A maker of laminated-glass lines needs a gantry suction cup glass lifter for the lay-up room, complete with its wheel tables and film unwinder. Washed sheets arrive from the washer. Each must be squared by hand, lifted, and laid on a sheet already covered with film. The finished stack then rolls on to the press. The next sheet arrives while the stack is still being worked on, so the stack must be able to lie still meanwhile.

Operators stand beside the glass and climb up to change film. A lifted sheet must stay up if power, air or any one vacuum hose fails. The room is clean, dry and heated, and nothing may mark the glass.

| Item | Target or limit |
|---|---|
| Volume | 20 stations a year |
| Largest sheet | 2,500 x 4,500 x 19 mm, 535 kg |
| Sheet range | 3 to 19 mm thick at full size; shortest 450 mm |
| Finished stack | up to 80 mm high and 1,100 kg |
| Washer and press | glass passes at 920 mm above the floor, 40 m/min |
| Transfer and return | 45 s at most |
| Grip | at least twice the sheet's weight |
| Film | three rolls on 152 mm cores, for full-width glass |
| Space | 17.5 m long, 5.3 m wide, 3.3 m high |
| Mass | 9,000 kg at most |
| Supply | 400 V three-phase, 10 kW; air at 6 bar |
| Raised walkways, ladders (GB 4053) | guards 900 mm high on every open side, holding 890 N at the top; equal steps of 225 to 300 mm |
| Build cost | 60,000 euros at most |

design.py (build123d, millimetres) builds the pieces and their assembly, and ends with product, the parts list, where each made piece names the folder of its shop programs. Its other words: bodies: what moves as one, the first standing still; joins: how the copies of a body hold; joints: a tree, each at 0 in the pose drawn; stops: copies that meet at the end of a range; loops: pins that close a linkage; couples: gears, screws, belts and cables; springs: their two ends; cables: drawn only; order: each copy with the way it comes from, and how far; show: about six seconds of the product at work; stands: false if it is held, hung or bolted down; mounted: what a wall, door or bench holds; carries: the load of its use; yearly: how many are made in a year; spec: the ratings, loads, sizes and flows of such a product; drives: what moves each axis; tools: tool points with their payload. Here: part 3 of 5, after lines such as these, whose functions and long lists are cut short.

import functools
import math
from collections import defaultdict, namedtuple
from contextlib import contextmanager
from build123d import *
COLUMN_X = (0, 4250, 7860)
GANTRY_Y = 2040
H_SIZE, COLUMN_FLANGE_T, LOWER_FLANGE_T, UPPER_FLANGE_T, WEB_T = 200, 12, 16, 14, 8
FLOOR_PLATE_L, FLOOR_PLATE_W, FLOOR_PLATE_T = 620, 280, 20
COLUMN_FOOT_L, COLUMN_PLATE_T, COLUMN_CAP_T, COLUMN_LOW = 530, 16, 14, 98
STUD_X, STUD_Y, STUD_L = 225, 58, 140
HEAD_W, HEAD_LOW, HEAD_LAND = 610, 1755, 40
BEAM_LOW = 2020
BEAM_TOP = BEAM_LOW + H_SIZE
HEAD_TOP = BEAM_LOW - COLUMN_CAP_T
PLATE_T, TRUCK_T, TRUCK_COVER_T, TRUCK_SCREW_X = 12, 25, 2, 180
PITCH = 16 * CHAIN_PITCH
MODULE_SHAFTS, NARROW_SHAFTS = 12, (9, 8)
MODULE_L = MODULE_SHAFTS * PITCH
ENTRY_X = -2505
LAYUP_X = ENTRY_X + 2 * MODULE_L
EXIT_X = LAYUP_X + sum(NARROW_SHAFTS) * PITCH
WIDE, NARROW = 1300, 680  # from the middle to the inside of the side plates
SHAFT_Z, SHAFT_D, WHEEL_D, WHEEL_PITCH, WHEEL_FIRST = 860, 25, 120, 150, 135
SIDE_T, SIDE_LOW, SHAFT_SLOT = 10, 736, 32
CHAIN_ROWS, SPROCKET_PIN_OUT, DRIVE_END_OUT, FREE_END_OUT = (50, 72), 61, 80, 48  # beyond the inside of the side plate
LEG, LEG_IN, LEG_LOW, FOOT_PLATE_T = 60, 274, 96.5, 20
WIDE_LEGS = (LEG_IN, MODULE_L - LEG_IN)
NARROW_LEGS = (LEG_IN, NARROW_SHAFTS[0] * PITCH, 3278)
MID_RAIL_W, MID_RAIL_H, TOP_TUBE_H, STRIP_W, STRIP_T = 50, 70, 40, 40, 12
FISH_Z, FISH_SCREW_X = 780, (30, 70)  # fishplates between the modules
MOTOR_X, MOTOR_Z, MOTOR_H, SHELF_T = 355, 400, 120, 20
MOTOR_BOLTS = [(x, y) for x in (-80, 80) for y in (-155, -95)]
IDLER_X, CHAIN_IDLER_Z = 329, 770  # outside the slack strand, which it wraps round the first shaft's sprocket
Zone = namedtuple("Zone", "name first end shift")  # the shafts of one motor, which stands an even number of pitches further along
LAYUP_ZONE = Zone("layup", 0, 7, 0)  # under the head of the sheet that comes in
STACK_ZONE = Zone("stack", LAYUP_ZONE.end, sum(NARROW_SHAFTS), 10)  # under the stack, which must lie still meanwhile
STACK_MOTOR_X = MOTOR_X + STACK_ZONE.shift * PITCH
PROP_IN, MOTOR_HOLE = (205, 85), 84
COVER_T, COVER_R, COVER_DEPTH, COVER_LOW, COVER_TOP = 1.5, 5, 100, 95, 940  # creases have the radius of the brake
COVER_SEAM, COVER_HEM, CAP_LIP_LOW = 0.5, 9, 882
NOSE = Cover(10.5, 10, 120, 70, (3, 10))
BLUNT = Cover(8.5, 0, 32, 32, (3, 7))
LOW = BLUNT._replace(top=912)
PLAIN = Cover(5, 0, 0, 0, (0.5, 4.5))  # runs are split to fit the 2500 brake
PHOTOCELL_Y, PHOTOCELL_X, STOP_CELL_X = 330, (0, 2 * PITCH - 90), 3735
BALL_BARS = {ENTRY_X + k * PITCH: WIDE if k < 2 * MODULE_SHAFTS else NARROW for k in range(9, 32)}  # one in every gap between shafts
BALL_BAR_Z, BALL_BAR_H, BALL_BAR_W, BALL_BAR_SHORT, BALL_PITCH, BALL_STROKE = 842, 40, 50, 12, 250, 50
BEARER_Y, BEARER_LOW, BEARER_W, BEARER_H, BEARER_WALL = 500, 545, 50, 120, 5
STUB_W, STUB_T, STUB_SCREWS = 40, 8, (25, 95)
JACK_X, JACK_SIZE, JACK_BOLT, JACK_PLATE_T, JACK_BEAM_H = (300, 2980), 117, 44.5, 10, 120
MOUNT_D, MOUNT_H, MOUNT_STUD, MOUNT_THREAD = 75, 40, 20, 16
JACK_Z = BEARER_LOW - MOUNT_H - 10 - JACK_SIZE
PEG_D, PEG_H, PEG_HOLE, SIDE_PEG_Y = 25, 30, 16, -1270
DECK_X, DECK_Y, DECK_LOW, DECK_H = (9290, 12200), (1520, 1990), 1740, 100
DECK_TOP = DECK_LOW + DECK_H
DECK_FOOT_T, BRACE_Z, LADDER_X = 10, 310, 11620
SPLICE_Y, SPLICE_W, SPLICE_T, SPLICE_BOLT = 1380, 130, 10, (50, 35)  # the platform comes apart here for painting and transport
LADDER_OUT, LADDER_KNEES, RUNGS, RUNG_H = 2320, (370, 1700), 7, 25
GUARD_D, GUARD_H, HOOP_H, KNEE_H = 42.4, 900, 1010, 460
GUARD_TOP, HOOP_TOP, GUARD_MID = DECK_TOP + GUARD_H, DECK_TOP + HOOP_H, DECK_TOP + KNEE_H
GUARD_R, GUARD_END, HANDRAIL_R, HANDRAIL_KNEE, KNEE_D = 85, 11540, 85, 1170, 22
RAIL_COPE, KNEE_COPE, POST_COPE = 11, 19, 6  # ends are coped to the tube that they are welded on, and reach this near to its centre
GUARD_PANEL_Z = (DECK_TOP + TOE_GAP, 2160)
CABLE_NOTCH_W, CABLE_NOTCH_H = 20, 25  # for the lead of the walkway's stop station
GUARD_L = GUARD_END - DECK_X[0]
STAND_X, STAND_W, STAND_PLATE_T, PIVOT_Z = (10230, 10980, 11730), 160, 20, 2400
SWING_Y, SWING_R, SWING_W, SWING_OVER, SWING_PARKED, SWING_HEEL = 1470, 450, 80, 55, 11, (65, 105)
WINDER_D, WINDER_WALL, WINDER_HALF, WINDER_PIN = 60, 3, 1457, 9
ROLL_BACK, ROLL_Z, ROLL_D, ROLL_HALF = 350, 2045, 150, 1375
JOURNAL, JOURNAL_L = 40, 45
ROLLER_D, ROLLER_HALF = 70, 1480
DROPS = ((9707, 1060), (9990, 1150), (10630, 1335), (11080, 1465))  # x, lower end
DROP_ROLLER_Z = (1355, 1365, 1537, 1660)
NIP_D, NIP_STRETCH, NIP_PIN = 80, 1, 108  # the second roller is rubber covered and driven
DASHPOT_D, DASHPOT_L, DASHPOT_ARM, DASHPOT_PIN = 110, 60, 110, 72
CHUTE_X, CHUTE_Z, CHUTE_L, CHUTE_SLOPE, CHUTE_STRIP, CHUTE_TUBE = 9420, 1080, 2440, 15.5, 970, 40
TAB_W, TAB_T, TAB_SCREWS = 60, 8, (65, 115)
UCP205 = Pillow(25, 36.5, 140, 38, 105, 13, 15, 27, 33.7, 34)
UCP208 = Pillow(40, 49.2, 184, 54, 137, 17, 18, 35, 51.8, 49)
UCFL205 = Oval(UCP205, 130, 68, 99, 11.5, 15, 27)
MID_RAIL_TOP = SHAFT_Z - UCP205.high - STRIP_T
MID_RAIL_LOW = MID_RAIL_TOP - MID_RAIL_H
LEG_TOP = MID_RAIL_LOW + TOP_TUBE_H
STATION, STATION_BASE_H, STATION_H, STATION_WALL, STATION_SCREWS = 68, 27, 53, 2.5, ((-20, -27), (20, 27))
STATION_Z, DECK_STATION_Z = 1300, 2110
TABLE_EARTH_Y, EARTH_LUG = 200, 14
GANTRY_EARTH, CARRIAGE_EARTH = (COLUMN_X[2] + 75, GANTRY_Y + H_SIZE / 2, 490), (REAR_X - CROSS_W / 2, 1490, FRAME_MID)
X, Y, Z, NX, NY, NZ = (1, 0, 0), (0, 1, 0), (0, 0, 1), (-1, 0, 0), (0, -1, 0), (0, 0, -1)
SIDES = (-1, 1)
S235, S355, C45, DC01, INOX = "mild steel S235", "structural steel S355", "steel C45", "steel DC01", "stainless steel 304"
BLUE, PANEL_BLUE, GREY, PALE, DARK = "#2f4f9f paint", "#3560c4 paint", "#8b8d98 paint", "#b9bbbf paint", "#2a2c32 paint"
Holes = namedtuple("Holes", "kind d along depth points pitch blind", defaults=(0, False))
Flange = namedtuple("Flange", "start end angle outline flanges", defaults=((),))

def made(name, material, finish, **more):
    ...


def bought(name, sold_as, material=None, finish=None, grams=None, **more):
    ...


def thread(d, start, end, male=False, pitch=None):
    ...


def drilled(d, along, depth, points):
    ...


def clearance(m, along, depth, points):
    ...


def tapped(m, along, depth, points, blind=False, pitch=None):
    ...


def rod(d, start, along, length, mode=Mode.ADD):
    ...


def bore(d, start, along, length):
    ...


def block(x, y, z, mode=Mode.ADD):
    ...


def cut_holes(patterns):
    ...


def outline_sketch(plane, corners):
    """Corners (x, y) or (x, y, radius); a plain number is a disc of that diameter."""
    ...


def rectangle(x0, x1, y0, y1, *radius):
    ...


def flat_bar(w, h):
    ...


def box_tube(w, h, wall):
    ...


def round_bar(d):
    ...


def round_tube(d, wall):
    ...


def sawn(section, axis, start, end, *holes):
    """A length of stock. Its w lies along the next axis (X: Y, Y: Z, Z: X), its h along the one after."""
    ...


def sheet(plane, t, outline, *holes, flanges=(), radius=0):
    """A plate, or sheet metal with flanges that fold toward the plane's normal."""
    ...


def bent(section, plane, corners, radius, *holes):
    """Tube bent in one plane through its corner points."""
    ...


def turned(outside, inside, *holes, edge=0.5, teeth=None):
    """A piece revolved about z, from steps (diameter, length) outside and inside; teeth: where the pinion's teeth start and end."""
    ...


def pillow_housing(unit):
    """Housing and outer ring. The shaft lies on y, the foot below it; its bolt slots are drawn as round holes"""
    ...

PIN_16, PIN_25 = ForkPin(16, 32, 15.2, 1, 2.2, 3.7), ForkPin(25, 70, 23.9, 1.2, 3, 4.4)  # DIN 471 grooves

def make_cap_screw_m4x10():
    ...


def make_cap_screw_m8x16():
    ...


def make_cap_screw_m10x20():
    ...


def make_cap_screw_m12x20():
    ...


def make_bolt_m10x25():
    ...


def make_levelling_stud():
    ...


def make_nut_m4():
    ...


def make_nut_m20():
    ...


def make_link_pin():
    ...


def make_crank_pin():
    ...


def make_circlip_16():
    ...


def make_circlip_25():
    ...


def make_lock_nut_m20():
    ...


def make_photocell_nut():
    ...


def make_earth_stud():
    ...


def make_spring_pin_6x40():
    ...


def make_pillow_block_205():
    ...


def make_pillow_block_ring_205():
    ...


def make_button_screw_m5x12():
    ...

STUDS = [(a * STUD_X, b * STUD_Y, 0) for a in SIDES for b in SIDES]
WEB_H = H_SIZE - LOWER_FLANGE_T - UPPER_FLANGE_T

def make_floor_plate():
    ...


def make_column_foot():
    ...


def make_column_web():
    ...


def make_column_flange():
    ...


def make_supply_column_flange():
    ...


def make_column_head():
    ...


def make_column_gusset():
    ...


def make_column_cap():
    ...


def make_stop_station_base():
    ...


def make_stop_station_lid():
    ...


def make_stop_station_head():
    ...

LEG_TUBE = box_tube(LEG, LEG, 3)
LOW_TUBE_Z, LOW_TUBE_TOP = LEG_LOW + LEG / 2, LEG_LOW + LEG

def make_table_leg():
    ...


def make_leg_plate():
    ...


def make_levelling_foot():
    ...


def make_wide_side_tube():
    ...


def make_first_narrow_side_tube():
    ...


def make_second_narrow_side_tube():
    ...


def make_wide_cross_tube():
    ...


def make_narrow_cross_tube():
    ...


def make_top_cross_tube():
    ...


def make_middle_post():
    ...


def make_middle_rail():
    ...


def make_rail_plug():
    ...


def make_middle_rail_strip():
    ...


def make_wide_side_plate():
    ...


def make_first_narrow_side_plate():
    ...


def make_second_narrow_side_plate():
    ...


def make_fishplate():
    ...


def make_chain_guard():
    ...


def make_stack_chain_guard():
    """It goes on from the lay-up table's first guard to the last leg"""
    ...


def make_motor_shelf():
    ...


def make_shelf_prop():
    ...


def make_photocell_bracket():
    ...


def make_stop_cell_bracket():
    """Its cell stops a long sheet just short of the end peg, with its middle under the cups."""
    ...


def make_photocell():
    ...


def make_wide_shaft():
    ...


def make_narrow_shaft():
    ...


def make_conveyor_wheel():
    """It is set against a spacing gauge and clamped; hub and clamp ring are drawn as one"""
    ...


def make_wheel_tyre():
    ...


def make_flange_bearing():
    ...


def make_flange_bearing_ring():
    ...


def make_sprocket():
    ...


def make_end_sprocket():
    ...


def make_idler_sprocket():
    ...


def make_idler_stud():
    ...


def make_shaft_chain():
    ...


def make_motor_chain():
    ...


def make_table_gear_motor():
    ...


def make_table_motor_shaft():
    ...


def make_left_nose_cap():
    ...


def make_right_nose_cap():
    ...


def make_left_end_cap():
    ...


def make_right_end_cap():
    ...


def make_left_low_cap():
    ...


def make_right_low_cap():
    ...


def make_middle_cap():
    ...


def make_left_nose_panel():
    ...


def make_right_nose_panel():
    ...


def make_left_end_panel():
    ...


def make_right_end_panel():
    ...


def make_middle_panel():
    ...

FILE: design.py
JACK_SCREWS = [(a * JACK_BOLT, b * JACK_BOLT) for a in SIDES for b in SIDES]
JACK = "compact air cylinder ISO 21287 100 x 50, magnetic piston with two switches, a meter-out throttle in each port, 4712 N at 6 bar"


def jack_beam(half):
    return sawn(box_tube(JACK_BEAM_H, LEG, 3), "Y", 8 - half, half - 8)


@made("Wide jack beam", S235, PALE)
def make_wide_jack_beam():
    return jack_beam(WIDE)


@made("Narrow jack beam", S235, PALE)
def make_narrow_jack_beam():
    return jack_beam(NARROW)


@made("Jack post", S235, PALE)
def make_jack_post():
    return sawn(LEG_TUBE, "Z", 0, JACK_Z - JACK_PLATE_T - JACK_BEAM_H - LOW_TUBE_TOP)


@made("Jack bracket", S235, PALE)
def make_jack_bracket():
    return sheet(Plane.XY.offset(-JACK_PLATE_T), JACK_PLATE_T, rectangle(-65, 65, -65, 65, 8), clearance(10, NZ, JACK_PLATE_T, [(x, y, 0) for x, y in JACK_SCREWS]))


@bought("Jack cylinder", JACK, "aluminium", "aluminium", 2900, threads=[thread(10, (x, y, 0), (x, y, 16)) for x, y in JACK_SCREWS])
def make_jack_cylinder():
    half = JACK_SIZE / 2
    with BuildPart() as body:
        extrude(outline_sketch(Plane.XY, rectangle(-half, half, -half, half, 10)), amount=JACK_SIZE)
        bore(100, (0, 0, 20), Z, BALL_STROKE + 25)
        bore(25.1, (0, 0, 20), Z, JACK_SIZE)
        cut_holes([drilled(10, Z, 16, [(x, y, 0) for x, y in JACK_SCREWS])])
    return body.part


@bought("Jack rod", JACK, "steel", "chrome", 800, threads=[thread(12, (0, 0, JACK_SIZE + 10), (0, 0, JACK_SIZE - 14))])
def make_jack_rod():
    with BuildPart() as piston:
        rod(99.8, (0, 0, 20), Z, 25)
        rod(25, (0, 0, 20), Z, JACK_SIZE - 10)
        bore(12, (0, 0, JACK_SIZE + 10), NZ, 24)
    return piston.part


@bought("Jack mount", "rubber-metal mount 75 x 40, 70 Shore A, stud M12 and tapped M12, for 5000 N", "rubber", "black rubber", 430,
        threads=[thread(12, (0, 0, 0), (0, 0, -MOUNT_STUD), True), thread(12, (0, 0, MOUNT_H), (0, 0, MOUNT_H - MOUNT_THREAD))])
def make_jack_mount():
    """It lets the grid tilt while one jack lags, so that no rod is bent. Its stud has thread lock; its steel plates are drawn with the rubber"""
    with BuildPart() as mount:
        rod(MOUNT_D, (0, 0, 0), Z, MOUNT_H)
        rod(12, (0, 0, 0), NZ, MOUNT_STUD)
        bore(12, (0, 0, MOUNT_H), NZ, MOUNT_THREAD)
    return mount.part


@made("Ball bearer", S235, PALE)
def make_ball_bearer():
    """Its origin lies at x = 0, on its middle line."""
    stubs = tapped(8, NY, BEARER_WALL, [(x, BEARER_W / 2, z - BEARER_H / 2) for x in BALL_BARS for z in STUB_SCREWS])
    return sawn(box_tube(BEARER_W, BEARER_H, BEARER_WALL), "X", min(BALL_BARS) - STUB_W, max(BALL_BARS) + STUB_W, stubs,
                drilled(22, NZ, BEARER_WALL, [(x, 0, BEARER_H / 2) for x in JACK_X]), clearance(12, Z, BEARER_WALL, [(x, 0, -BEARER_H / 2) for x in JACK_X]))


@made("Ball bar stub", S235, PALE)
def make_ball_bar_stub():
    return sawn(flat_bar(STUB_W, STUB_T), "Z", 0, BALL_BAR_Z - BEARER_LOW, clearance(8, Y, STUB_T, [(0, -STUB_T / 2, z) for z in STUB_SCREWS]))


def ball_places(half):
    return [side * y for side in SIDES for y in range(BALL_PITCH // 2, half, BALL_PITCH)]


def ball_bar(half, *side_pegs):
    """The holes between the balls take the pegs for smaller sheets."""
    pegs = [*[y + BALL_PITCH / 2 for y in sorted(ball_places(half))[:-1]], *side_pegs]
    return sawn(box_tube(BALL_BAR_H, BALL_BAR_W, 3), "Y", BALL_BAR_SHORT - half, half - BALL_BAR_SHORT,
                drilled(36, NZ, 3, [(0, y, BALL_BAR_H / 2) for y in ball_places(half)]), drilled(PEG_HOLE, NZ, BALL_BAR_H, [(0, y, BALL_BAR_H / 2) for y in pegs]))


@made("Ball bar", S235, PALE)
def make_ball_bar():
    return ball_bar(WIDE, SIDE_PEG_Y)


@made("Narrow ball bar", S235, PALE)
def make_narrow_ball_bar():
    return ball_bar(NARROW)


@made("Datum peg", "acetal (POM)", "black plastic")
def make_datum_peg():
    """Two at the side and one at the end rise with the balls, and every sheet is pushed against them."""
    return turned([(PEG_HOLE - 0.15, BALL_BAR_H + 2), (PEG_D, PEG_H)], None, edge=1)


@bought("Ball unit", "ball castor 22, polymer ball, press-in 36 with tolerance ring", "steel", "zinc steel", 135)
def make_ball_unit():
    with BuildPart() as unit:
        rod(36.2, (0, 0, 0), NZ, 19.7)
        rod(45, (0, 0, 0), Z, 2.8)
        with Locations((0, 0, -1.2)):
            Sphere(11)
    return unit.part


# ---------------------------------------------------------------- unwinder

DECK_SPAN, WALK_SPAN = DECK_X[1] - DECK_X[0] - LEG, DECK_Y[1] - DECK_Y[0] - LEG
GUARD_TUBE = round_tube(GUARD_D, 4)
LADDER_IN = DECK_Y[1] + LEG
CHUTE_SIN, CHUTE_COS = (f(math.radians(CHUTE_SLOPE)) for f in (math.sin, math.cos))
CHUTE = Pos(CHUTE_X, 0, CHUTE_Z) * Rot(0, -CHUTE_SLOPE, 0)
CHUTE_AT = [*[(x - CHUTE_X - CHUTE_TUBE / 2 * CHUTE_SIN) / CHUTE_COS for x, _ in DROPS],  # a bearer on each drop post, and the last on the deck beams
            (DECK_LOW + (DECK_H - sum(TAB_SCREWS)) / 2 - CHUTE_Z + CHUTE_TUBE / 2 * CHUTE_COS) / CHUTE_SIN]
CHUTE_BEARERS = [CHUTE * Pos(at, 0, -CHUTE_TUBE / 2) for at in CHUTE_AT]
CHUTE_SCREW_Y = (-400, 400)
ROLLER_OUT = LEG / 2 + STRIP_T + UCP205.high
NIP_X, NIP_Z, OUTER_PAD_Y = DROPS[1][0] - ROLLER_OUT, DROP_ROLLER_Z[1], DECK_Y[0] + LEG / 2 + STRIP_T
SPLICE_BOLTS = [(a * SPLICE_BOLT[0], b * SPLICE_BOLT[1]) for a in SIDES for b in SIDES]


@made("Platform leg", S235, GREY)
def make_platform_leg():
    return sawn(LEG_TUBE, "Z", 0, DECK_LOW - DECK_FOOT_T)


@made("Tapped platform leg", S235, GREY)
def make_tapped_platform_leg():
    return sawn(LEG_TUBE, "Z", 0, DECK_LOW - DECK_FOOT_T, tapped(4, NX, LEG_TUBE["wall"], [(LEG / 2, y, STATION_Z + z - DECK_FOOT_T) for y, z in STATION_SCREWS]))


@made("Platform foot", S235, GREY)
def make_platform_foot():
    return sheet(Plane.XY, DECK_FOOT_T, rectangle(-65, 65, -65, 65, 6), clearance(10, Z, DECK_FOOT_T, [(47 * side, 47 * side, 0) for side in SIDES]))


@made("Platform gusset", S235, GREY)
def make_platform_gusset():
    return sheet(Plane.XZ.offset(-5), 10, [(0, 0), (0, -120), (6, -120), (85, -20), (85, 0)])


@made("Deck cross beam", S235, GREY)
def make_deck_cross_beam():
    return sawn(box_tube(DECK_H, LEG, 4), "Y", SPLICE_T - SPLICE_Y, SPLICE_Y - SPLICE_T)


@made("Deck end beam", S235, GREY)
def make_deck_end_beam():
    return sawn(box_tube(DECK_H, LEG, 6), "Y", SPLICE_Y + SPLICE_T, DECK_Y[1] + LEG / 2)


@made("Splice plate", S235, GREY)
def make_splice_plate():
    half, high = SPLICE_W / 2, DECK_H / 2 + 5
    return sheet(Plane.XZ.offset(-SPLICE_T / 2), SPLICE_T, rectangle(-half, half, -high, high, 6), clearance(10, Y, SPLICE_T, [(x, -SPLICE_T / 2, z) for x, z in SPLICE_BOLTS]))


@made("Deck long beam", S235, GREY)
def make_deck_long_beam():
    return sawn(box_tube(LEG, DECK_H, 6), "X", 0, DECK_SPAN)


@made("Inner deck beam", S235, GREY)
def make_inner_deck_beam():
    bearer = CHUTE_BEARERS[-1].position - (DECK_X[0] + LEG / 2, 0, DECK_LOW + DECK_H / 2)
    return sawn(box_tube(LEG, DECK_H, 6), "X", 0, DECK_SPAN, tapped(8, Y, 6, [(bearer.X, -LEG / 2, bearer.Z + z) for z in TAB_SCREWS]))


@made("Tread plate", S235, GREY)
def make_tread_plate():
    return sheet(Plane.XY, 4, rectangle(0, DECK_SPAN / 2 - 2, -WALK_SPAN / 2, WALK_SPAN / 2))


@made("Inner brace", S235, GREY)
def make_inner_brace():
    return sawn(box_tube(40, LEG, 3), "X", 0, DECK_SPAN)


@made("Outer brace", S235, GREY)
def make_outer_brace():
    return sawn(box_tube(40, LEG, 3), "X", 0, LADDER_X - DECK_X[0] - LEG)


@made("Cross brace", S235, GREY)
def make_cross_brace():
    return sawn(box_tube(LEG, 40, 3), "Y", -WALK_SPAN / 2, WALK_SPAN / 2)


@made("Ladder tie", S235, GREY)
def make_ladder_tie():
    return sawn(box_tube(LEG, 40, 3), "Y", 0, LADDER_OUT - LADDER_IN)


@made("Ladder stringer", S235, GREY)
def make_ladder_stringer():
    out = LADDER_OUT - LADDER_IN
    return bent(box_tube(LEG, 40, 3), Plane.YZ, [(out, 0), (out, LADDER_KNEES[0]), (0, LADDER_KNEES[1]), (0, DECK_TOP)], 240)


@made("Ladder rung", S235, GREY)
def make_ladder_rung():
    return sawn(box_tube(40, RUNG_H, 2.5), "X", 20, DECK_X[1] - LADDER_X - 20)


@made("Handrail", S355, BLUE)
def make_handrail():
    """It rises from the deck as high as the guard rail, turns over, and slopes down to its knee."""
    out, bow_z = LADDER_OUT + LEG / 2 + GUARD_D / 2 - DECK_Y[1], GUARD_TOP - HANDRAIL_R
    run, drop = out - HANDRAIL_R, bow_z - HANDRAIL_KNEE
    lean = math.atan2(run, drop) - math.asin(HANDRAIL_R / math.hypot(run, drop))
    legs_meet = bow_z + HANDRAIL_R / math.tan(lean / 2)
    return bent(GUARD_TUBE, Plane.YZ, [(0, DECK_TOP), (0, legs_meet), (out, HANDRAIL_KNEE), (out, 0)], HANDRAIL_R)


@made("Guard hoop", S355, BLUE)
def make_guard_hoop():
    half, high = (DECK_Y[1] - DECK_Y[0]) / 2, HOOP_TOP - DECK_TOP
    return bent(GUARD_TUBE, Plane.YZ, [(-half, 0), (-half, high), (half, high), (half, 0)], GUARD_R)


def copes(d, along, centres):
    """Saddles in a tube's ends, for tubes of diameter d that cross it there."""
    return drilled(d, along, d, [tuple(Vector(centre) - Vector(along) * d / 2) for centre in centres])


@made("Guard rail", S355, BLUE)
def make_guard_rail():
    high = GUARD_TOP - DECK_TOP
    return bent(GUARD_TUBE, Plane.XZ, [(RAIL_COPE, high), (GUARD_L, high), (GUARD_L, 0)], GUARD_R, copes(GUARD_D, NZ, [(0, 0, high)]))


@made("Knee rail", S235, BLUE)
def make_knee_rail():
    return sawn(round_tube(KNEE_D, 2), "X", KNEE_COPE, GUARD_L - KNEE_COPE, copes(GUARD_D, NZ, [(0, 0, 0), (GUARD_L, 0, 0)]))


@made("Hoop knee rail", S235, BLUE)
def make_hoop_knee_rail():
    half = (DECK_Y[1] - DECK_Y[0]) / 2
    return sawn(round_tube(KNEE_D, 2), "Y", KNEE_COPE - half, half - KNEE_COPE, copes(GUARD_D, NZ, [(0, side * half, 0) for side in SIDES]))


@made("Guard post", S235, BLUE)
def make_guard_post():
    return sawn(round_tube(KNEE_D, 2), "Z", 0, KNEE_H - POST_COPE, copes(KNEE_D, X, [(0, 0, KNEE_H)]))


@made("Guard side sheet", DC01, BLUE)
def make_guard_side_sheet():
    return sheet(Plane.XZ.offset(-1), 2, rectangle(-8, GUARD_L + 8, 0, GUARD_PANEL_Z[1] - GUARD_PANEL_Z[0], 3))


@made("Guard end sheet", DC01, BLUE)
def make_guard_end_sheet():
    half, edge = (DECK_Y[1] - DECK_Y[0]) / 2 + 8, CABLE_NOTCH_W / 2
    first, *others = rectangle(-half, half, 0, GUARD_PANEL_Z[1] - GUARD_PANEL_Z[0], 3)
    notch = [(-edge, 0, 3), (-edge, CABLE_NOTCH_H, 6), (edge, CABLE_NOTCH_H, 6), (edge, 0, 3)]
    return sheet(Plane.YZ.offset(-1), 2, [first, *notch, *others],
                 clearance(4, X, 2, [(-1, y, DECK_STATION_Z + z - GUARD_PANEL_Z[0]) for y, z in STATION_SCREWS]))


@made("Roller pad", S235, GREY)
def make_roller_pad():
    return sawn(flat_bar(STRIP_T, STRIP_W), "Z", -72, 72, tapped(10, X, STRIP_T, [(-STRIP_T / 2, 0, side * UCP205.bolts / 2) for side in SIDES]))


def stand(axis_z):
    return sawn(box_tube(STAND_W, LEG, 4), "Z", 0, axis_z - UCP208.high - STAND_PLATE_T - DECK_TOP)


@made("Pivot stand", S235, PALE)
def make_pivot_stand():
    return stand(PIVOT_Z)


@made("Roll stand", S235, PALE)
def make_roll_stand():
    return stand(ROLL_Z)


@made("Stand plate", S235, PALE)
def make_stand_plate():
    """The parked swing arm stands on its tongue."""
    end, tongue = SWING_HEEL[1] + 5, SWING_Y - DECK_Y[0] - 8
    outline = [(-end, -38, 8), (SWING_HEEL[0], -38, 8), (SWING_HEEL[0], tongue, 8), (end, tongue, 8), (end, 38, 8), (-end, 38, 8)]
    return sheet(Plane.XY.offset(-STAND_PLATE_T / 2), STAND_PLATE_T, outline,
                 tapped(14, Z, STAND_PLATE_T, [(side * UCP208.bolts / 2, 0, -STAND_PLATE_T / 2) for side in SIDES]))


def drop_post(k):
    screws = [(0, -LEG / 2, CHUTE_BEARERS[k].position.Z + z - DECK_LOW) for z in TAB_SCREWS]
    return sawn(box_tube(LEG, LEG, 5), "Z", DROPS[k][1] - DECK_LOW, 0, tapped(8, Y, 5, screws))


@made("First drop post", S235, GREY)
def make_first_drop_post():
    return drop_post(0)


@made("Second drop post", S235, GREY)
def make_second_drop_post():
    return drop_post(1)


@made("Third drop post", S235, GREY)
def make_third_drop_post():
    return drop_post(2)


@made("Fourth drop post", S235, GREY)
def make_fourth_drop_post():
    return drop_post(3)


@made("Bearer tab", S235, GREY)
def make_bearer_tab():
    return sawn(flat_bar(TAB_W, TAB_T), "Z", -TAB_W / 2, TAB_SCREWS[1] + 15, clearance(8, Y, TAB_T, [(0, -TAB_T / 2, z) for z in TAB_SCREWS]))


@made("Chute bearer", S235, GREY)
def make_chute_bearer():
    half = DECK_Y[0] - LEG / 2 - TAB_T
    screws = [(0, k * CHUTE_STRIP + y, CHUTE_TUBE / 2) for k in (-1, 0, 1) for y in CHUTE_SCREW_Y]
    return sawn(box_tube(CHUTE_TUBE, CHUTE_TUBE, 5), "Y", -half, half, tapped(5, NZ, 5, screws))


def chute_sheet(side):
    half = CHUTE_STRIP / 2 - COVER_SEAM
    edge = ((0, side * half), (CHUTE_L, side * half))[::side or 1]
    return sheet(Plane.XY, COVER_T, rectangle(0, CHUTE_L, -half, half), clearance(5, Z, COVER_T, [(x, y, 0) for x in CHUTE_AT[::2] for y in CHUTE_SCREW_Y]),
                 flanges=[Flange(*edge, 90, rectangle(0, CHUTE_L, 0, 42))] if side else [], radius=COVER_R)


@made("Near chute sheet", INOX, "stainless steel")
def make_near_chute_sheet():
    return chute_sheet(-1)


@made("Middle chute sheet", INOX, "stainless steel")
def make_middle_chute_sheet():
    return chute_sheet(0)


@made("Far chute sheet", INOX, "stainless steel")
def make_far_chute_sheet():
    return chute_sheet(1)


@made("Pivot shaft", S355, GREY)
def make_pivot_shaft():
    pin = OUTER_PAD_Y + DASHPOT_PIN
    return sawn(round_bar(UCP208.bore), "Y", -DECK_Y[0] - 28, pin + 14, drilled(8, NZ, UCP208.bore, [(0, pin, UCP208.bore / 2)]))


DASHPOT = "rotary vane dashpot, 240 degrees, both ways, 160 N m, set to 40 N m s, hollow shaft 40, with torque arm"


@bought("Dashpot housing", DASHPOT, "aluminium", DARK, 1700)
def make_dashpot_housing():
    """It lets the swing arms sink at under 0.5 m/s, on to the roll or on to their heels."""
    with BuildPart() as housing:
        rod(DASHPOT_D, (0, 0, 0), Y, DASHPOT_L)
        extrude(outline_sketch(Plane.XZ, [(-40, 0), (-72, -DASHPOT_ARM - 16, 8), (72, -DASHPOT_ARM - 16, 8), (40, 0)]), amount=10, dir=Y)
        bore(60.1, (0, 0, 0), Y, DASHPOT_L)
        cut_holes([clearance(10, Y, 10, [(side * UCP205.bolts / 2, 0, -DASHPOT_ARM) for side in SIDES])])
    return housing.part


@bought("Dashpot hub", DASHPOT, "steel", "bright steel", 1050)
def make_dashpot_hub():
    with BuildPart() as hub:
        rod(60, (0, 0, 0), Y, DASHPOT_PIN + 14)
        bore(UCP208.bore + 0.05, (0, 0, 0), Y, DASHPOT_PIN + 14)
        bore(8, (0, DASHPOT_PIN, -30), Z, 60)
    return hub.part


def on_swing_arm(along, above=0):
    return tuple(Vector(along, above).rotate(Axis.Z, SWING_PARKED))[:2]


@made("Swing arm", S235, PALE)
def make_swing_arm():
    half, end, (x, z) = SWING_W / 2, SWING_R + SWING_OVER, on_swing_arm(SWING_R)
    heel = [on_swing_arm(half, -half), *[(at, -UCP208.high) for at in SWING_HEEL], on_swing_arm(SWING_HEEL[1] + 30, -half)]
    corners = [(*on_swing_arm(along, above), r) for along, above, r in ((end, -half, 6), (end, half, 6), (-half, half, 30), (-half, -half, 30))]
    return sheet(Plane.XZ.offset(-PLATE_T / 2), PLATE_T, heel + corners,
                 Holes("clear", UCP208.bore + 0.3, Y, PLATE_T, [(0, -PLATE_T / 2, 0)]), tapped(12, Y, PLATE_T, [(x, -PLATE_T / 2, z)]))


@made("Winder tube", "aluminium 6063-T6", "aluminium")
def make_winder_tube():
    return sawn(round_tube(WINDER_D, WINDER_WALL), "Y", -WINDER_HALF, WINDER_HALF)


@bought("Winder cap", "roller end cap with plain bearing 9, barbed press fit for tube 60 x 3", "acetal (POM)", "black plastic", 95)
def make_winder_cap():
    with BuildPart() as cap:
        rod(WINDER_D, (0, 0, 0), Z, 6)
        rod(WINDER_D - 2 * WINDER_WALL + 0.2, (0, 0, 0), NZ, 25)
        bore(WINDER_PIN + 0.25, (0, 0, 6), NZ, 31)
    return cap.part


@bought("Winder knob", "cross knob DIN 6335, 80, stud M12 with thread lock and a plain pilot 9 x 25", "PA6", "black plastic", 130,
        threads=[thread(12, (0, 0, 0), (0, 0, -PLATE_T), True)])
def make_winder_knob():
    with BuildPart() as knob:
        rod(12, (0, 0, 0), NZ, PLATE_T)
        rod(WINDER_PIN, (0, 0, -PLATE_T), NZ, 25)
        rod(30, (0, 0, 0), Z, 15)
        with BuildSketch(Plane.XY.offset(15)):
            Circle(20)
            for angle in (45, 135):
                SlotOverall(80, 22, rotation=angle)
        extrude(amount=20)
    return knob.part


@bought("Air shaft", "pneumatic expanding shaft for 152 mm cores, 2750 long, square journals 40, for rolls to 600 kg", "aluminium", "aluminium", 34000)
def make_air_shaft():
    with BuildPart() as shaft:
        rod(ROLL_D, (0, -ROLL_HALF, 0), Y, 2 * ROLL_HALF)
        Box(JOURNAL, 2 * (ROLL_HALF + JOURNAL_L), JOURNAL)
        bore(ROLL_D - 16, (0, 80 - ROLL_HALF, 0), Y, 2 * ROLL_HALF - 160)
        bore(8, (0, 100 - ROLL_HALF, 0), Z, ROLL_D)  # the filling valve
    return shaft.part


CHUCK = "safety chuck with drag brake 5 to 25 N m, foot mounted, square 40; its hand wheel tilts open to let the shaft out"


@bought("Chuck housing", CHUCK, "cast iron", DARK, 1900)
def make_chuck_housing():
    return pillow_housing(UCP208)


@bought("Chuck head", CHUCK, "steel", DARK, 6500)
def make_chuck_head():
    face, half = ROLL_HALF + 10 - DECK_Y[0], JOURNAL / 2 + 0.02
    with BuildPart() as head:
        rod(140, (0, face, 0), Y, 55)
        fillet(head.edges().filter_by(GeomType.CIRCLE), 12)
        rod(UCP208.rim, (0, face, 0), Y, UCP208.ring / 2 - face)
        for side in SIDES:
            rod(62, (0, side * (UCP208.body / 2 + 0.1), 0), (0, side, 0), 8)
        block((-half, half), (face, face + JOURNAL_L - 10), (-half, half), Mode.SUBTRACT)
    return head.part


@made("Roller shaft", S355, PALE)
def make_roller_shaft():
    return sawn(round_bar(UCP205.bore), "Y", -DECK_Y[0] - 25, DECK_Y[0] + 25)


@made("Nip shaft", S355, PALE)
def make_nip_shaft():
    return sawn(round_bar(UCP205.bore), "Y", -DECK_Y[0] - 25, OUTER_PAD_Y + NIP_PIN + 12, drilled(6, NZ, UCP205.bore, [(0, OUTER_PAD_Y + NIP_PIN, UCP205.bore / 2)]))


@made("Roller tube", S235, PALE)
def make_roller_tube():
    return sawn(round_tube(ROLLER_D, 3), "Y", -ROLLER_HALF, ROLLER_HALF)


@made("Roller disc", S235, PALE)
def make_roller_disc():
    return sheet(Plane.XZ.offset(-4), 8, ROLLER_D - 6.3, Holes("clear", UCP205.bore + 0.3, Y, 8, [(0, -4, 0)]))


@made("Nip sleeve", "rubber EPDM", "#55575c rubber")
def make_nip_sleeve():
    """It is floated on over compressed air, and grips by its stretch."""
    return sawn(round_tube(NIP_D, (NIP_D - ROLLER_D + NIP_STRETCH) / 2), "Y", 50 - ROLLER_HALF, ROLLER_HALF - 50)


NIP_MOTOR = "worm gear motor 400 V 550 W, 35:1, 40 rpm, 85 N m, hollow shaft 25, with torque arm and encoder"


@bought("Nip gear motor", NIP_MOTOR, "aluminium", GREY, 11500)
def make_nip_gear_motor():
    post = DROPS[0][0] - NIP_X
    with BuildPart() as motor:
        block((-85, 60), (0, 92), (-60, 75))
        fillet(motor.edges().filter_by(Axis.Y), 14)
        block((post - 20, -80), (0, 10), (-68, 68))
        rod(80, (-40, 52, 75), Z, 30)
        rod(135, (-40, 70, 105), Z, 220)
        bore(45.1, (0, 0, 0), Y, 92)
        cut_holes([clearance(10, Y, 10, [(post, 0, side * UCP205.bolts / 2) for side in SIDES])])
    return motor.part


@bought("Nip motor hub", NIP_MOTOR, "steel", "bright steel", 1000)
def make_nip_motor_hub():
    with BuildPart() as hub:
        rod(45, (0, 0, 0), Y, 120)
        bore(UCP205.bore + 0.04, (0, 0, 0), Y, 120)
        bore(6, (0, NIP_PIN, -25), Z, 50)
    return hub.part


# ---------------------------------------------------------------- putting it together

PLACES, BODIES = defaultdict(list), {"frame": []}
JOINS, JOINTS, COUPLES, LOOPS, STOPS, SPRINGS, DRIVES, ON_FLOOR = [], [], [], [], [], [], [], []
OPEN_STEPS = [[]]
SIDE_NAME = {-1: "near", 1: "far"}
CORNERS = [(end, side) for end in SIDES for side in SIDES]


def place(make, places, body):
    copies = []
    for where in places if isinstance(places, list) else [places]:
        PLACES[make.piece].append(where if isinstance(where, Location) else Pos(*where))
        copies.append(f"{make.piece}-{len(PLACES[make.piece])}")
    BODIES.setdefault(body, []).extend(copies)
    return copies


def step(copies, way, travel, path=None):
    first = not any("put" in earlier for earlier in OPEN_STEPS[-1])
    OPEN_STEPS[-1].append({"put": list(copies), **({} if first else {"path": path} if path else {"from": way, "travel": travel})})


def join(these, those, how="weld"):
    """Joins copies in pairs; the shorter list is shared out evenly."""
    count = max(len(these), len(those))
    JOINS.extend([these[k * len(these) // count], those[k * len(those) // count], how] for k in range(count))


def fit(make, places, way=Z, travel=80, body="frame", to=(), how="weld", path=None):
    """One step of assembly: copies of a piece come in from one side, and each is joined to all copies in to."""
    copies = place(make, places, body)
    step(copies, way, travel, path)
    JOINS.extend([copy, other, how] for copy in copies for other in to)
    return copies


def fit_unit(make_fixed, make_moving, places, way, travel, fixed_body, moving_body):
    fixed, moving = place(make_fixed, places, fixed_body), place(make_moving, places, moving_body)
    step(fixed + moving, way, travel)
    return fixed, moving


def aim(at, along, x=None):
    return Plane(at, x_dir=x, z_dir=along).location


def screw_in(make, points, out, travel=30, body="frame", path=None):
    return fit(make, [aim(point, out) for point in points], out, travel, body, path=path)


def pin_through(make, centre, out, length, body, to):
    return fit(make, aim(Vector(centre) - Vector(out) * length / 2, out), out, length + 5, body, to, "press")


def clip_pin(size, centre, out, body):
    """A headed pin through a fork, with its circlip."""
    make_pin, make_clip = (make_link_pin, make_circlip_16) if size is PIN_16 else (make_crank_pin, make_circlip_25)
    pin, back = fit(make_pin, aim(centre, out), out, size.grip + 10, body), -Vector(out)
    fit(make_clip, aim(Vector(centre) + back * size.grip / 2, back), back, 10, body, pin, "snap")


def facing(side):
    """Turns what is drawn for the far side to this side."""
    return Rot(0, 0, 90 - 90 * side)


def across(side):
    return 0, side, 0


@contextmanager
def group(name, way=Z, travel=300, path=None):
    OPEN_STEPS.append([])
    yield
    steps = OPEN_STEPS.pop()
    OPEN_STEPS[-1].append({"group": name, "steps": steps})
    step(["@" + name], way, travel, path)


def hinge(name, on, at, axis=Y, **more):
    JOINTS.append({"name": name, "type": "hinge", "on": on, "moves": name, "at": at, "axis": axis, **more})


def slide(name, on, moves, at, axis, limits, **more):
    JOINTS.append({"name": name, "type": "slide", "on": on, "moves": moves, "at": at, "axis": axis, "range": limits, **more})


def pillow_bolts(unit, places):
    return [(where * Pos(side * unit.bolts / 2, 0, unit.foot - unit.high)).position for where in places for side in SIDES]


def table_frame(name, x0, half, leg_x, side_tubes, plates, has_motor, photocell_x):
    """A welded table frame on its feet; plates: (piece, where it starts)."""
    y = half - LEG / 2
    with group(name, Z, 1000):
        low, along, legs = [], [], {side: [] for side in SIDES}
        for k, x in enumerate(x0 + x for x in leg_x):
            if k:
                tubes = fit(side_tubes[k - 1], [(x0 + leg_x[k - 1] + LEG / 2, side * y, LOW_TUBE_Z) for side in SIDES], X)
                join(tubes, pair)
                pair = fit(make_table_leg, [(x, side * y, LEG_LOW) for side in SIDES], X)
                join(tubes, pair)
                along += tubes
                low += fit(make_wide_cross_tube if half == WIDE else make_narrow_cross_tube, (x, 0, LOW_TUBE_Z), X, to=pair)
            else:
                low += fit(make_wide_cross_tube if half == WIDE else make_narrow_cross_tube, (x, 0, LOW_TUBE_Z))
                pair = fit(make_table_leg, [(x, side * y, LEG_LOW) for side in SIDES], X, to=low)
            for side, leg in zip(SIDES, pair):
                legs[side].append(leg)
        feet = [(x0 + x, side * y) for side in SIDES for x in leg_x]
        join(fit(make_leg_plate, [(*at, LEG_LOW - FOOT_PLATE_T) for at in feet], NZ, 30), legs[-1] + legs[1])
        if half == WIDE:
            posts = fit(make_middle_post, [(x0 + x, 0, LOW_TUBE_TOP) for x in leg_x])
            join(posts, low)
            rail = fit(make_middle_rail, (x0, 0, MID_RAIL_LOW + MID_RAIL_H / 2), to=posts)
            fit(make_middle_rail_strip, (x0, 0, MID_RAIL_TOP + STRIP_T / 2), to=rail)
            top = fit(make_top_cross_tube, [Pos(x0 + x, 0, LEG_TOP - TOP_TUBE_H / 2) * facing(side) for side in SIDES for x in leg_x], Z, 100, to=rail)
            join(top, legs[-1] + legs[1])
        else:
            top = fit(make_narrow_cross_tube, [(x0 + x, 0, LEG_TOP - LEG / 2) for x in leg_x])
            join(top * 2, legs[-1] + legs[1])
        for side in SIDES:
            for k, (make, start) in enumerate(plates):
                fit(make, (x0 + start, side * (half + SIDE_T / 2), SHAFT_Z), across(side), to=legs[side][k:k + 2])
        if has_motor:
            guard = fit(make_chain_guard, (x0, half, 0), Y, to=legs[1][:2])
            prop = fit(make_shelf_prop, (x0 + LEG_IN, half - PROP_IN[0], LOW_TUBE_TOP), NX, to=low[:1])
            fit(make_motor_shelf, (x0 + MOTOR_X, half, MOTOR_Z - MOTOR_H - SHELF_T), NY, to=prop + legs[1][:1])
        if photocell_x:
            fit(make_photocell_bracket, (photocell_x, PHOTOCELL_Y, LEG_TOP), to=top[-1:])
        if half == NARROW:
            fit(make_stop_cell_bracket, (STOP_CELL_X, -PHOTOCELL_Y, LEG_TOP + STUB_T / 2), to=top[1:2])
            bearer = fit(make_narrow_cross_tube, (x0 + STACK_MOTOR_X, 0, LOW_TUBE_Z), to=along[2:])
            props = fit(make_shelf_prop, [(x0 + STACK_MOTOR_X, half - inward, LOW_TUBE_TOP) for inward in PROP_IN], to=bearer)
            fit(make_motor_shelf, (x0 + STACK_MOTOR_X, half, MOTOR_Z - MOTOR_H - SHELF_T), to=props)
            fit(make_stack_chain_guard, (x0, half, 0), Y, to=guard + along[3:] + legs[1][2:])
        for x in JACK_X:
            if leg_x[0] < x - x0 < leg_x[1]:
                beam = fit(make_wide_jack_beam if half == WIDE else make_narrow_jack_beam, (x, 0, LOW_TUBE_TOP + JACK_BEAM_H / 2), to=along[:2])
                posts = fit(make_jack_post, [(x, side * BEARER_Y, LOW_TUBE_TOP + JACK_BEAM_H) for side in SIDES], to=beam)
                join(fit(make_jack_bracket, [(x, side * BEARER_Y, JACK_Z) for side in SIDES]), posts)
        fit(make_earth_stud, (x0 + LEG_IN, TABLE_EARTH_Y, LOW_TUBE_TOP), to=low[:1])
        if has_motor and half == WIDE:
            fit(make_rail_plug, (x0, 0, MID_RAIL_LOW + MID_RAIL_H / 2), NX, 25, to=rail, how="press")
        for k, at in enumerate(feet, 1):
            with group(f"{name} foot {k}", NZ, 70):
                ON_FLOOR.extend(fit(make_levelling_foot, (*at, 0)))
                fit(make_lock_nut_m20, (*at, LEG_LOW - FOOT_PLATE_T - 10))

def ball_lift():
    """Ball units that rise 22 above the wheels, so that a sheet can be pushed by hand against the datum pegs"""
    body, top, stub_y = "ball grid", BALL_BAR_Z + BALL_BAR_H, [side * BEARER_Y + (BEARER_W + STUB_T) / 2 for side in SIDES]
    jacks = [Pos(x, side * BEARER_Y, JACK_Z) for side in SIDES for x in JACK_X]
    cylinders, rods = fit_unit(make_jack_cylinder, make_jack_rod, jacks, Z, 400, "frame", body)
    screw_in(make_bolt_m10x25, [(jack * Pos(x, y, -JACK_PLATE_T)).position for jack in jacks for x, y in JACK_SCREWS], NZ)
    screw_in(make_jack_mount, [(x, side * BEARER_Y, BEARER_LOW - MOUNT_H) for side in SIDES for x in JACK_X], Z, 30, body)
    fit(make_ball_bearer, [(0, side * BEARER_Y, BEARER_LOW + BEARER_H / 2) for side in SIDES], body=body, path=[(0, 0, 20), (ENTRY_X - max(BALL_BARS), 0, 0)])
    screw_in(make_cap_screw_m12x20, [(x, side * BEARER_Y, BEARER_LOW + BEARER_WALL) for side in SIDES for x in JACK_X], Z, 150, body)
    bars = {}
    for k, (x, half) in enumerate(BALL_BARS.items(), 1):
        with group(f"ball bar {k}", Z, 400):
            bars[x] = fit(make_ball_bar if half == WIDE else make_narrow_ball_bar, (x, 0, BALL_BAR_Z + BALL_BAR_H / 2), body=body)
            fit(make_ball_bar_stub, [(x, y, BEARER_LOW) for y in stub_y], NZ, body=body, to=bars[x])
            fit(make_ball_unit, [(x, y, top) for y in ball_places(half)], Z, 30, body, bars[x], "press")
    screw_in(make_cap_screw_m8x16, [(x, y + STUB_T / 2, BEARER_LOW + z) for x in BALL_BARS for y in stub_y for z in STUB_SCREWS], Y, 20, body)
    rows = list(BALL_BARS)
    for x, y in ((rows[2], SIDE_PEG_Y), (rows[14], SIDE_PEG_Y), (rows[-1], -2 * BALL_PITCH)):
        fit(make_datum_peg, (x, y, BALL_BAR_Z - 2), Z, 50, body, bars[x], "rests")
    slide("ball lift", "frame", "ball grid", jacks[0].position, Z, [0, BALL_STROKE])
    STOPS.extend({"joint": "ball lift", "at": at, "between": [rods[0], cylinders[0]]} for at in (0, BALL_STROKE))
    DRIVES.append({"joint": "ball lift", "by": [cylinders[0], rods[0]], "rated": 16000, "peak": 18800, "speed": 40})


def pinned_sprocket(x, half, z, body, shaft, make=make_sprocket):
    sprocket = fit(make, (x, half, z), Y, 40, body)
    pin_through(make_spring_pin_6x40, (x, half + SPROCKET_PIN_OUT, z), Z, 40, body, sprocket + shaft)
    return sprocket[0]


def wheel_row(name, x, half, staggered, inner_chain_only):
    """A shaft with its wheels, bearings and sprocket; the collar of each bearing clamps it."""
    if half == WIDE:
        offsets = [WHEEL_FIRST + (k + staggered / 2) * WHEEL_PITCH for k in range(8)]
    else:
        offsets = [(k + 0.5) * WHEEL_PITCH for k in range(4)]
    shift = 0 if half == WIDE else (staggered - 0.5) * WHEEL_PITCH / 2
    with group(name, Z, 160):
        shaft = fit(make_wide_shaft if half == WIDE else make_narrow_shaft, (x, 0, SHAFT_Z), body=name)
        rings = fit_unit(make_pillow_block_205, make_pillow_block_ring_205, (x, 0, SHAFT_Z), NY, half + 100, "frame", name)[1] if half == WIDE else []
        for side in SIDES:
            wheels = [(x, side * y + shift, SHAFT_Z) for y in offsets]
            join(fit_unit(make_conveyor_wheel, make_wheel_tyre, wheels, across(side), half + 100, name, name)[0], shaft, "clamp")
            rings += fit_unit(make_flange_bearing, make_flange_bearing_ring, aim((x, side * (half + SIDE_T), SHAFT_Z), across(side), X),
                              across(side), 80, "frame", name)[1]
        join(rings, shaft, "clamp")
        sprocket = pinned_sprocket(x, half, SHAFT_Z, name, shaft, make_end_sprocket if inner_chain_only else make_sprocket)
    hinge(name, "frame", (x, 0, SHAFT_Z))
    return sprocket


def chain_drive(zone, x0, half, rows, names, sprockets):
    """The motor's chain turns two shafts, and short chains pass the drive on from shaft to shaft, to both ends of the zone."""
    start = x0 + zone.shift * PITCH
    drive, idler, at, idler_at = f"{zone.name} table", f"{zone.name} idler", (start + MOTOR_X, half, MOTOR_Z), (start + IDLER_X, half, CHAIN_IDLER_Z)
    motor, output = fit_unit(make_table_gear_motor, make_table_motor_shaft, at, NY, 260, "frame", drive)
    screw_in(make_bolt_m10x25, [(at[0] + x, half + y, MOTOR_Z - MOTOR_H + 15) for x, y in MOTOR_BOLTS], Z, path=[(0, 0, 27), (0, -330, 0)])
    sprockets[drive] = pinned_sprocket(*at, drive, output)
    sprockets[idler] = fit_unit(make_idler_stud, make_idler_sprocket, idler_at, Y, 60, "frame", idler)[1][0]
    hinge(drive, "frame", at)
    hinge(idler, "frame", idler_at)
    loops = [(make_motor_chain, start, 1, drive, [idler, *names[zone.shift + 1:zone.shift + 3]]),
             *[(make_shaft_chain, rows[k], k, names[k + 1], [names[k]]) for k in range(zone.shift, zone.first - 1, -1)],
             *[(make_shaft_chain, rows[k], k, names[k], [names[k + 1]]) for k in range(zone.shift + 2, zone.end - 1)]]
    for make, x, row, driver, followers in loops:
        chain = place(make, (x, half + CHAIN_ROWS[row % 2], 0), "frame")
        OPEN_STEPS[-1].append({"put": chain, "in_place": "wound"})  # laid round its sprockets and closed by its link
        COUPLES.extend({"follows": joint, "drive": driver, "between": [sprockets[joint], sprockets[driver]], "belt": chain[0],
                        **({"crossed": True} if joint == idler else {})} for joint in followers)
    DRIVES.append({"joint": drive, "by": motor + output, "rated": 125, "peak": 190, "speed": 640})


def table_drive(name, x0, half, shafts, *zones):
    rows = [x0 + (k + 0.5) * PITCH for k in range(shafts)]
    names = [f"{name} shaft {k + 1}" for k in range(len(rows))]
    sprockets = {names[k]: wheel_row(names[k], x, half, k % 2, k == 0 or (k == shafts - 1 and k % 2)) for k, x in enumerate(rows)}
    if half == WIDE:
        screw_in(make_bolt_m10x25, pillow_bolts(UCP205, [Pos(x, 0, SHAFT_Z) for x in rows]), Z)
    for side in SIDES:
        screw_in(make_bolt_m10x25, [(x + end * UCFL205.bolts / 2, side * (half + SIDE_T + UCFL205.foot), SHAFT_Z) for x in rows for end in SIDES], across(side))
    for zone in zones or [Zone(name, 0, shafts, 0)]:
        chain_drive(zone, x0, half, rows, names, sprockets)
    for make, z in ((make_photocell, LEG_TOP - 20), (make_photocell_nut, LEG_TOP + 4)):
        fit(make, [(photocell_place(x0, shafts) + x, PHOTOCELL_Y, z) for x in PHOTOCELL_X], Z, 40)


def photocell_place(x0, shafts):
    """On the entry table both cells look up between a ball bar and a shaft."""
    return x0 + (shafts - 2) * PITCH + (45 if x0 == ENTRY_X else 68)


def table_covers(x0, half, shafts, run, leg_spans):
    """run: the covers along the far side, each (kind, hand)."""
    pieces = {(NOSE, 1): (make_left_nose_panel, make_left_nose_cap), (NOSE, -1): (make_right_nose_panel, make_right_nose_cap),
              (BLUNT, 1): (make_left_end_panel, make_left_end_cap), (BLUNT, -1): (make_right_end_panel, make_right_end_cap),
              (LOW, 1): (make_left_end_panel, make_left_low_cap), (LOW, -1): (make_right_end_panel, make_right_low_cap),
              (PLAIN, 1): (make_middle_panel, make_middle_cap)}
    for side in SIDES:
        start, screws, covers = x0, [], []
        for kind, hand in run:
            hand = hand or side
            origin = start + (hand < 0) * kind.pitches * PITCH
            covers.append((pieces[kind, hand * side], Pos(origin, side * (half + COVER_DEPTH), 0) * facing(side)))
            screws += [origin + hand * k * PITCH for k in kind.screws]
            start += kind.pitches * PITCH
        plate_y = side * (half + SIDE_T / 2)
        for (panel, _), where in covers:
            fit(panel, where, across(side), 160)
        screw_in(make_button_screw_m5x12, [(x, plate_y, SIDE_LOW - COVER_T) for x in screws], NZ, path=[(0, 0, -28), (0, -side * 120, 0)])
        screw_in(make_button_screw_m5x12, [(x, side * (half - LEG / 2), COVER_LOW) for x in screws if any(a < x - x0 < b for a, b in leg_spans)], NZ, 15)
        for (_, cap), where in covers:
            fit(cap, where, Z, 220)
        screw_in(make_button_screw_m5x12, [(x, plate_y, kind.top) for x in screws], Z, 15)


def wide_frames(name, x0, modules):
    for k in range(modules):
        table_frame(f"{name} frame {k + 1}", x0 + k * MODULE_L, WIDE, WIDE_LEGS, [make_wide_side_tube], [(make_wide_side_plate, 0)],
                    k == 0, k == modules - 1 and photocell_place(x0, modules * MODULE_SHAFTS))
    seams = [x0 + k * MODULE_L for k in range(1, modules)]
    for side in SIDES:
        fit(make_fishplate, [(x, side * (WIDE - SIDE_T / 2), FISH_Z) for x in seams], across(-side))
        screw_in(make_cap_screw_m10x20, [(seam + end * x, side * (WIDE - SIDE_T), FISH_Z) for seam in seams for x in FISH_SCREW_X for end in SIDES], across(-side))


def wide_table(name, x0, modules, run):
    shafts = modules * MODULE_SHAFTS
    table_drive(name, x0, WIDE, shafts)
    table_covers(x0, WIDE, shafts, run, [(k * MODULE_L + WIDE_LEGS[0], k * MODULE_L + WIDE_LEGS[1]) for k in range(modules)])


def tables():
    shafts = sum(NARROW_SHAFTS)
    wide_frames("entry", ENTRY_X, 2)
    table_frame("layup frame", LAYUP_X, NARROW, NARROW_LEGS, [make_first_narrow_side_tube, make_second_narrow_side_tube],
                [(make_first_narrow_side_plate, 0), (make_second_narrow_side_plate, NARROW_LEGS[1])], True, photocell_place(LAYUP_X, shafts))
    wide_frames("exit", EXIT_X, 3)
    for make, z in ((make_photocell, LEG_TOP - 20), (make_photocell_nut, LEG_TOP + STUB_T)):
        fit(make, (STOP_CELL_X, -PHOTOCELL_Y, z), Z, 40)
    ball_lift()
    wide_table("entry", ENTRY_X, 2, [(NOSE, 1), (PLAIN, 0), (BLUNT, -1)])
    table_drive("layup", LAYUP_X, NARROW, shafts, LAYUP_ZONE, STACK_ZONE)
    table_covers(LAYUP_X, NARROW, shafts, [(LOW, 1), (LOW, -1)], [NARROW_LEGS[::2]])
    wide_table("exit", EXIT_X, 3, [(NOSE, 1), (PLAIN, 0), (PLAIN, 0), (PLAIN, 0), (NOSE, -1)])


COLUMN_STATIONS = [Vector(x + WEB_T / 2, side * GANTRY_Y, STATION_Z) for side in SIDES for x in COLUMN_X]
LEG_STATIONS = [Vector(DECK_X[0] + LEG / 2, side * DECK_Y[1], STATION_Z) for side in SIDES]
DECK_STATIONS = [Vector(DECK_X[0] - GUARD_D / 2, side * sum(DECK_Y) / 2, DECK_STATION_Z) for side in SIDES]


def stop_stations(spots, nuts_behind=None):
    """Each base is screwed on from inside; the lid's own captive screws are not drawn"""
    places = [aim(spot, X, Y) for spot in spots]
    screws = [spot + (0, y, z) for spot in spots for y, z in STATION_SCREWS]
    fit(make_stop_station_base, places, X, 110)
    screw_in(make_cap_screw_m4x10, [at + (STATION_WALL, 0, 0) for at in screws], X, 40)
    if nuts_behind:
        screw_in(make_nut_m4, [at - (nuts_behind, 0, 0) for at in screws], NX, 10)
    fit_unit(make_stop_station_lid, make_stop_station_head, places, X, 80, "frame", "frame")


def column(name, x, y):
    studs = [(x + a, y + b) for a, b, _ in STUDS]
    faces = [y + side * (H_SIZE - COLUMN_FLANGE_T) / 2 for side in SIDES]
    ON_FLOOR.extend(fit(make_floor_plate, (x, y, FLOOR_PLATE_T / 2)))
    fit(make_levelling_stud, [(*at, STUD_L) for at in studs], Z, 30)
    fit(make_nut_m20, [(*at, COLUMN_LOW - COLUMN_PLATE_T - 18) for at in studs], Z, 90)
    with group(name, Z, 100):
        web = fit(make_column_web, (x, y, COLUMN_LOW))
        makes = make_column_flange, make_supply_column_flange if (x, y) == (COLUMN_X[2], GANTRY_Y) else make_column_flange
        flanges = [fit(make, (x, face, COLUMN_LOW), X, 120, to=web)[0] for make, face in zip(makes, faces)]
        heads = fit(make_column_head, [(x, face, HEAD_LOW) for face in faces], Z, 260, to=web)
        join(heads, flanges)
        foot = fit(make_column_foot, (x, y, COLUMN_LOW - COLUMN_PLATE_T / 2), NZ, 40, to=web + flanges)
        for end in SIDES:
            join(fit(make_column_gusset, [Pos(x + end * H_SIZE / 2, face, COLUMN_LOW) * facing(end) for face in faces], (end, 0, 0), 180, to=foot), flanges)
        if make_supply_column_flange in makes:
            fit(make_earth_stud, aim(GANTRY_EARTH, Y), Y, to=flanges[1:])
        fit(make_column_cap, (x, y, HEAD_TOP + COLUMN_CAP_T / 2), to=web + heads)
    fit(make_nut_m20, [(*at, COLUMN_LOW) for at in studs], Z, 50)


def h_beam(lower, web, upper, x, y, flip=0):
    low = fit(lower, (x, y, BEAM_LOW + LOWER_FLANGE_T / 2), X)
    middle = fit(web, (x, y, BEAM_LOW + LOWER_FLANGE_T + WEB_H / 2), Z, 220, to=low)
    return low + middle + fit(upper, Pos(x, y, BEAM_TOP - UPPER_FLANGE_T / 2) * Rot(flip, 0, 0), to=middle)
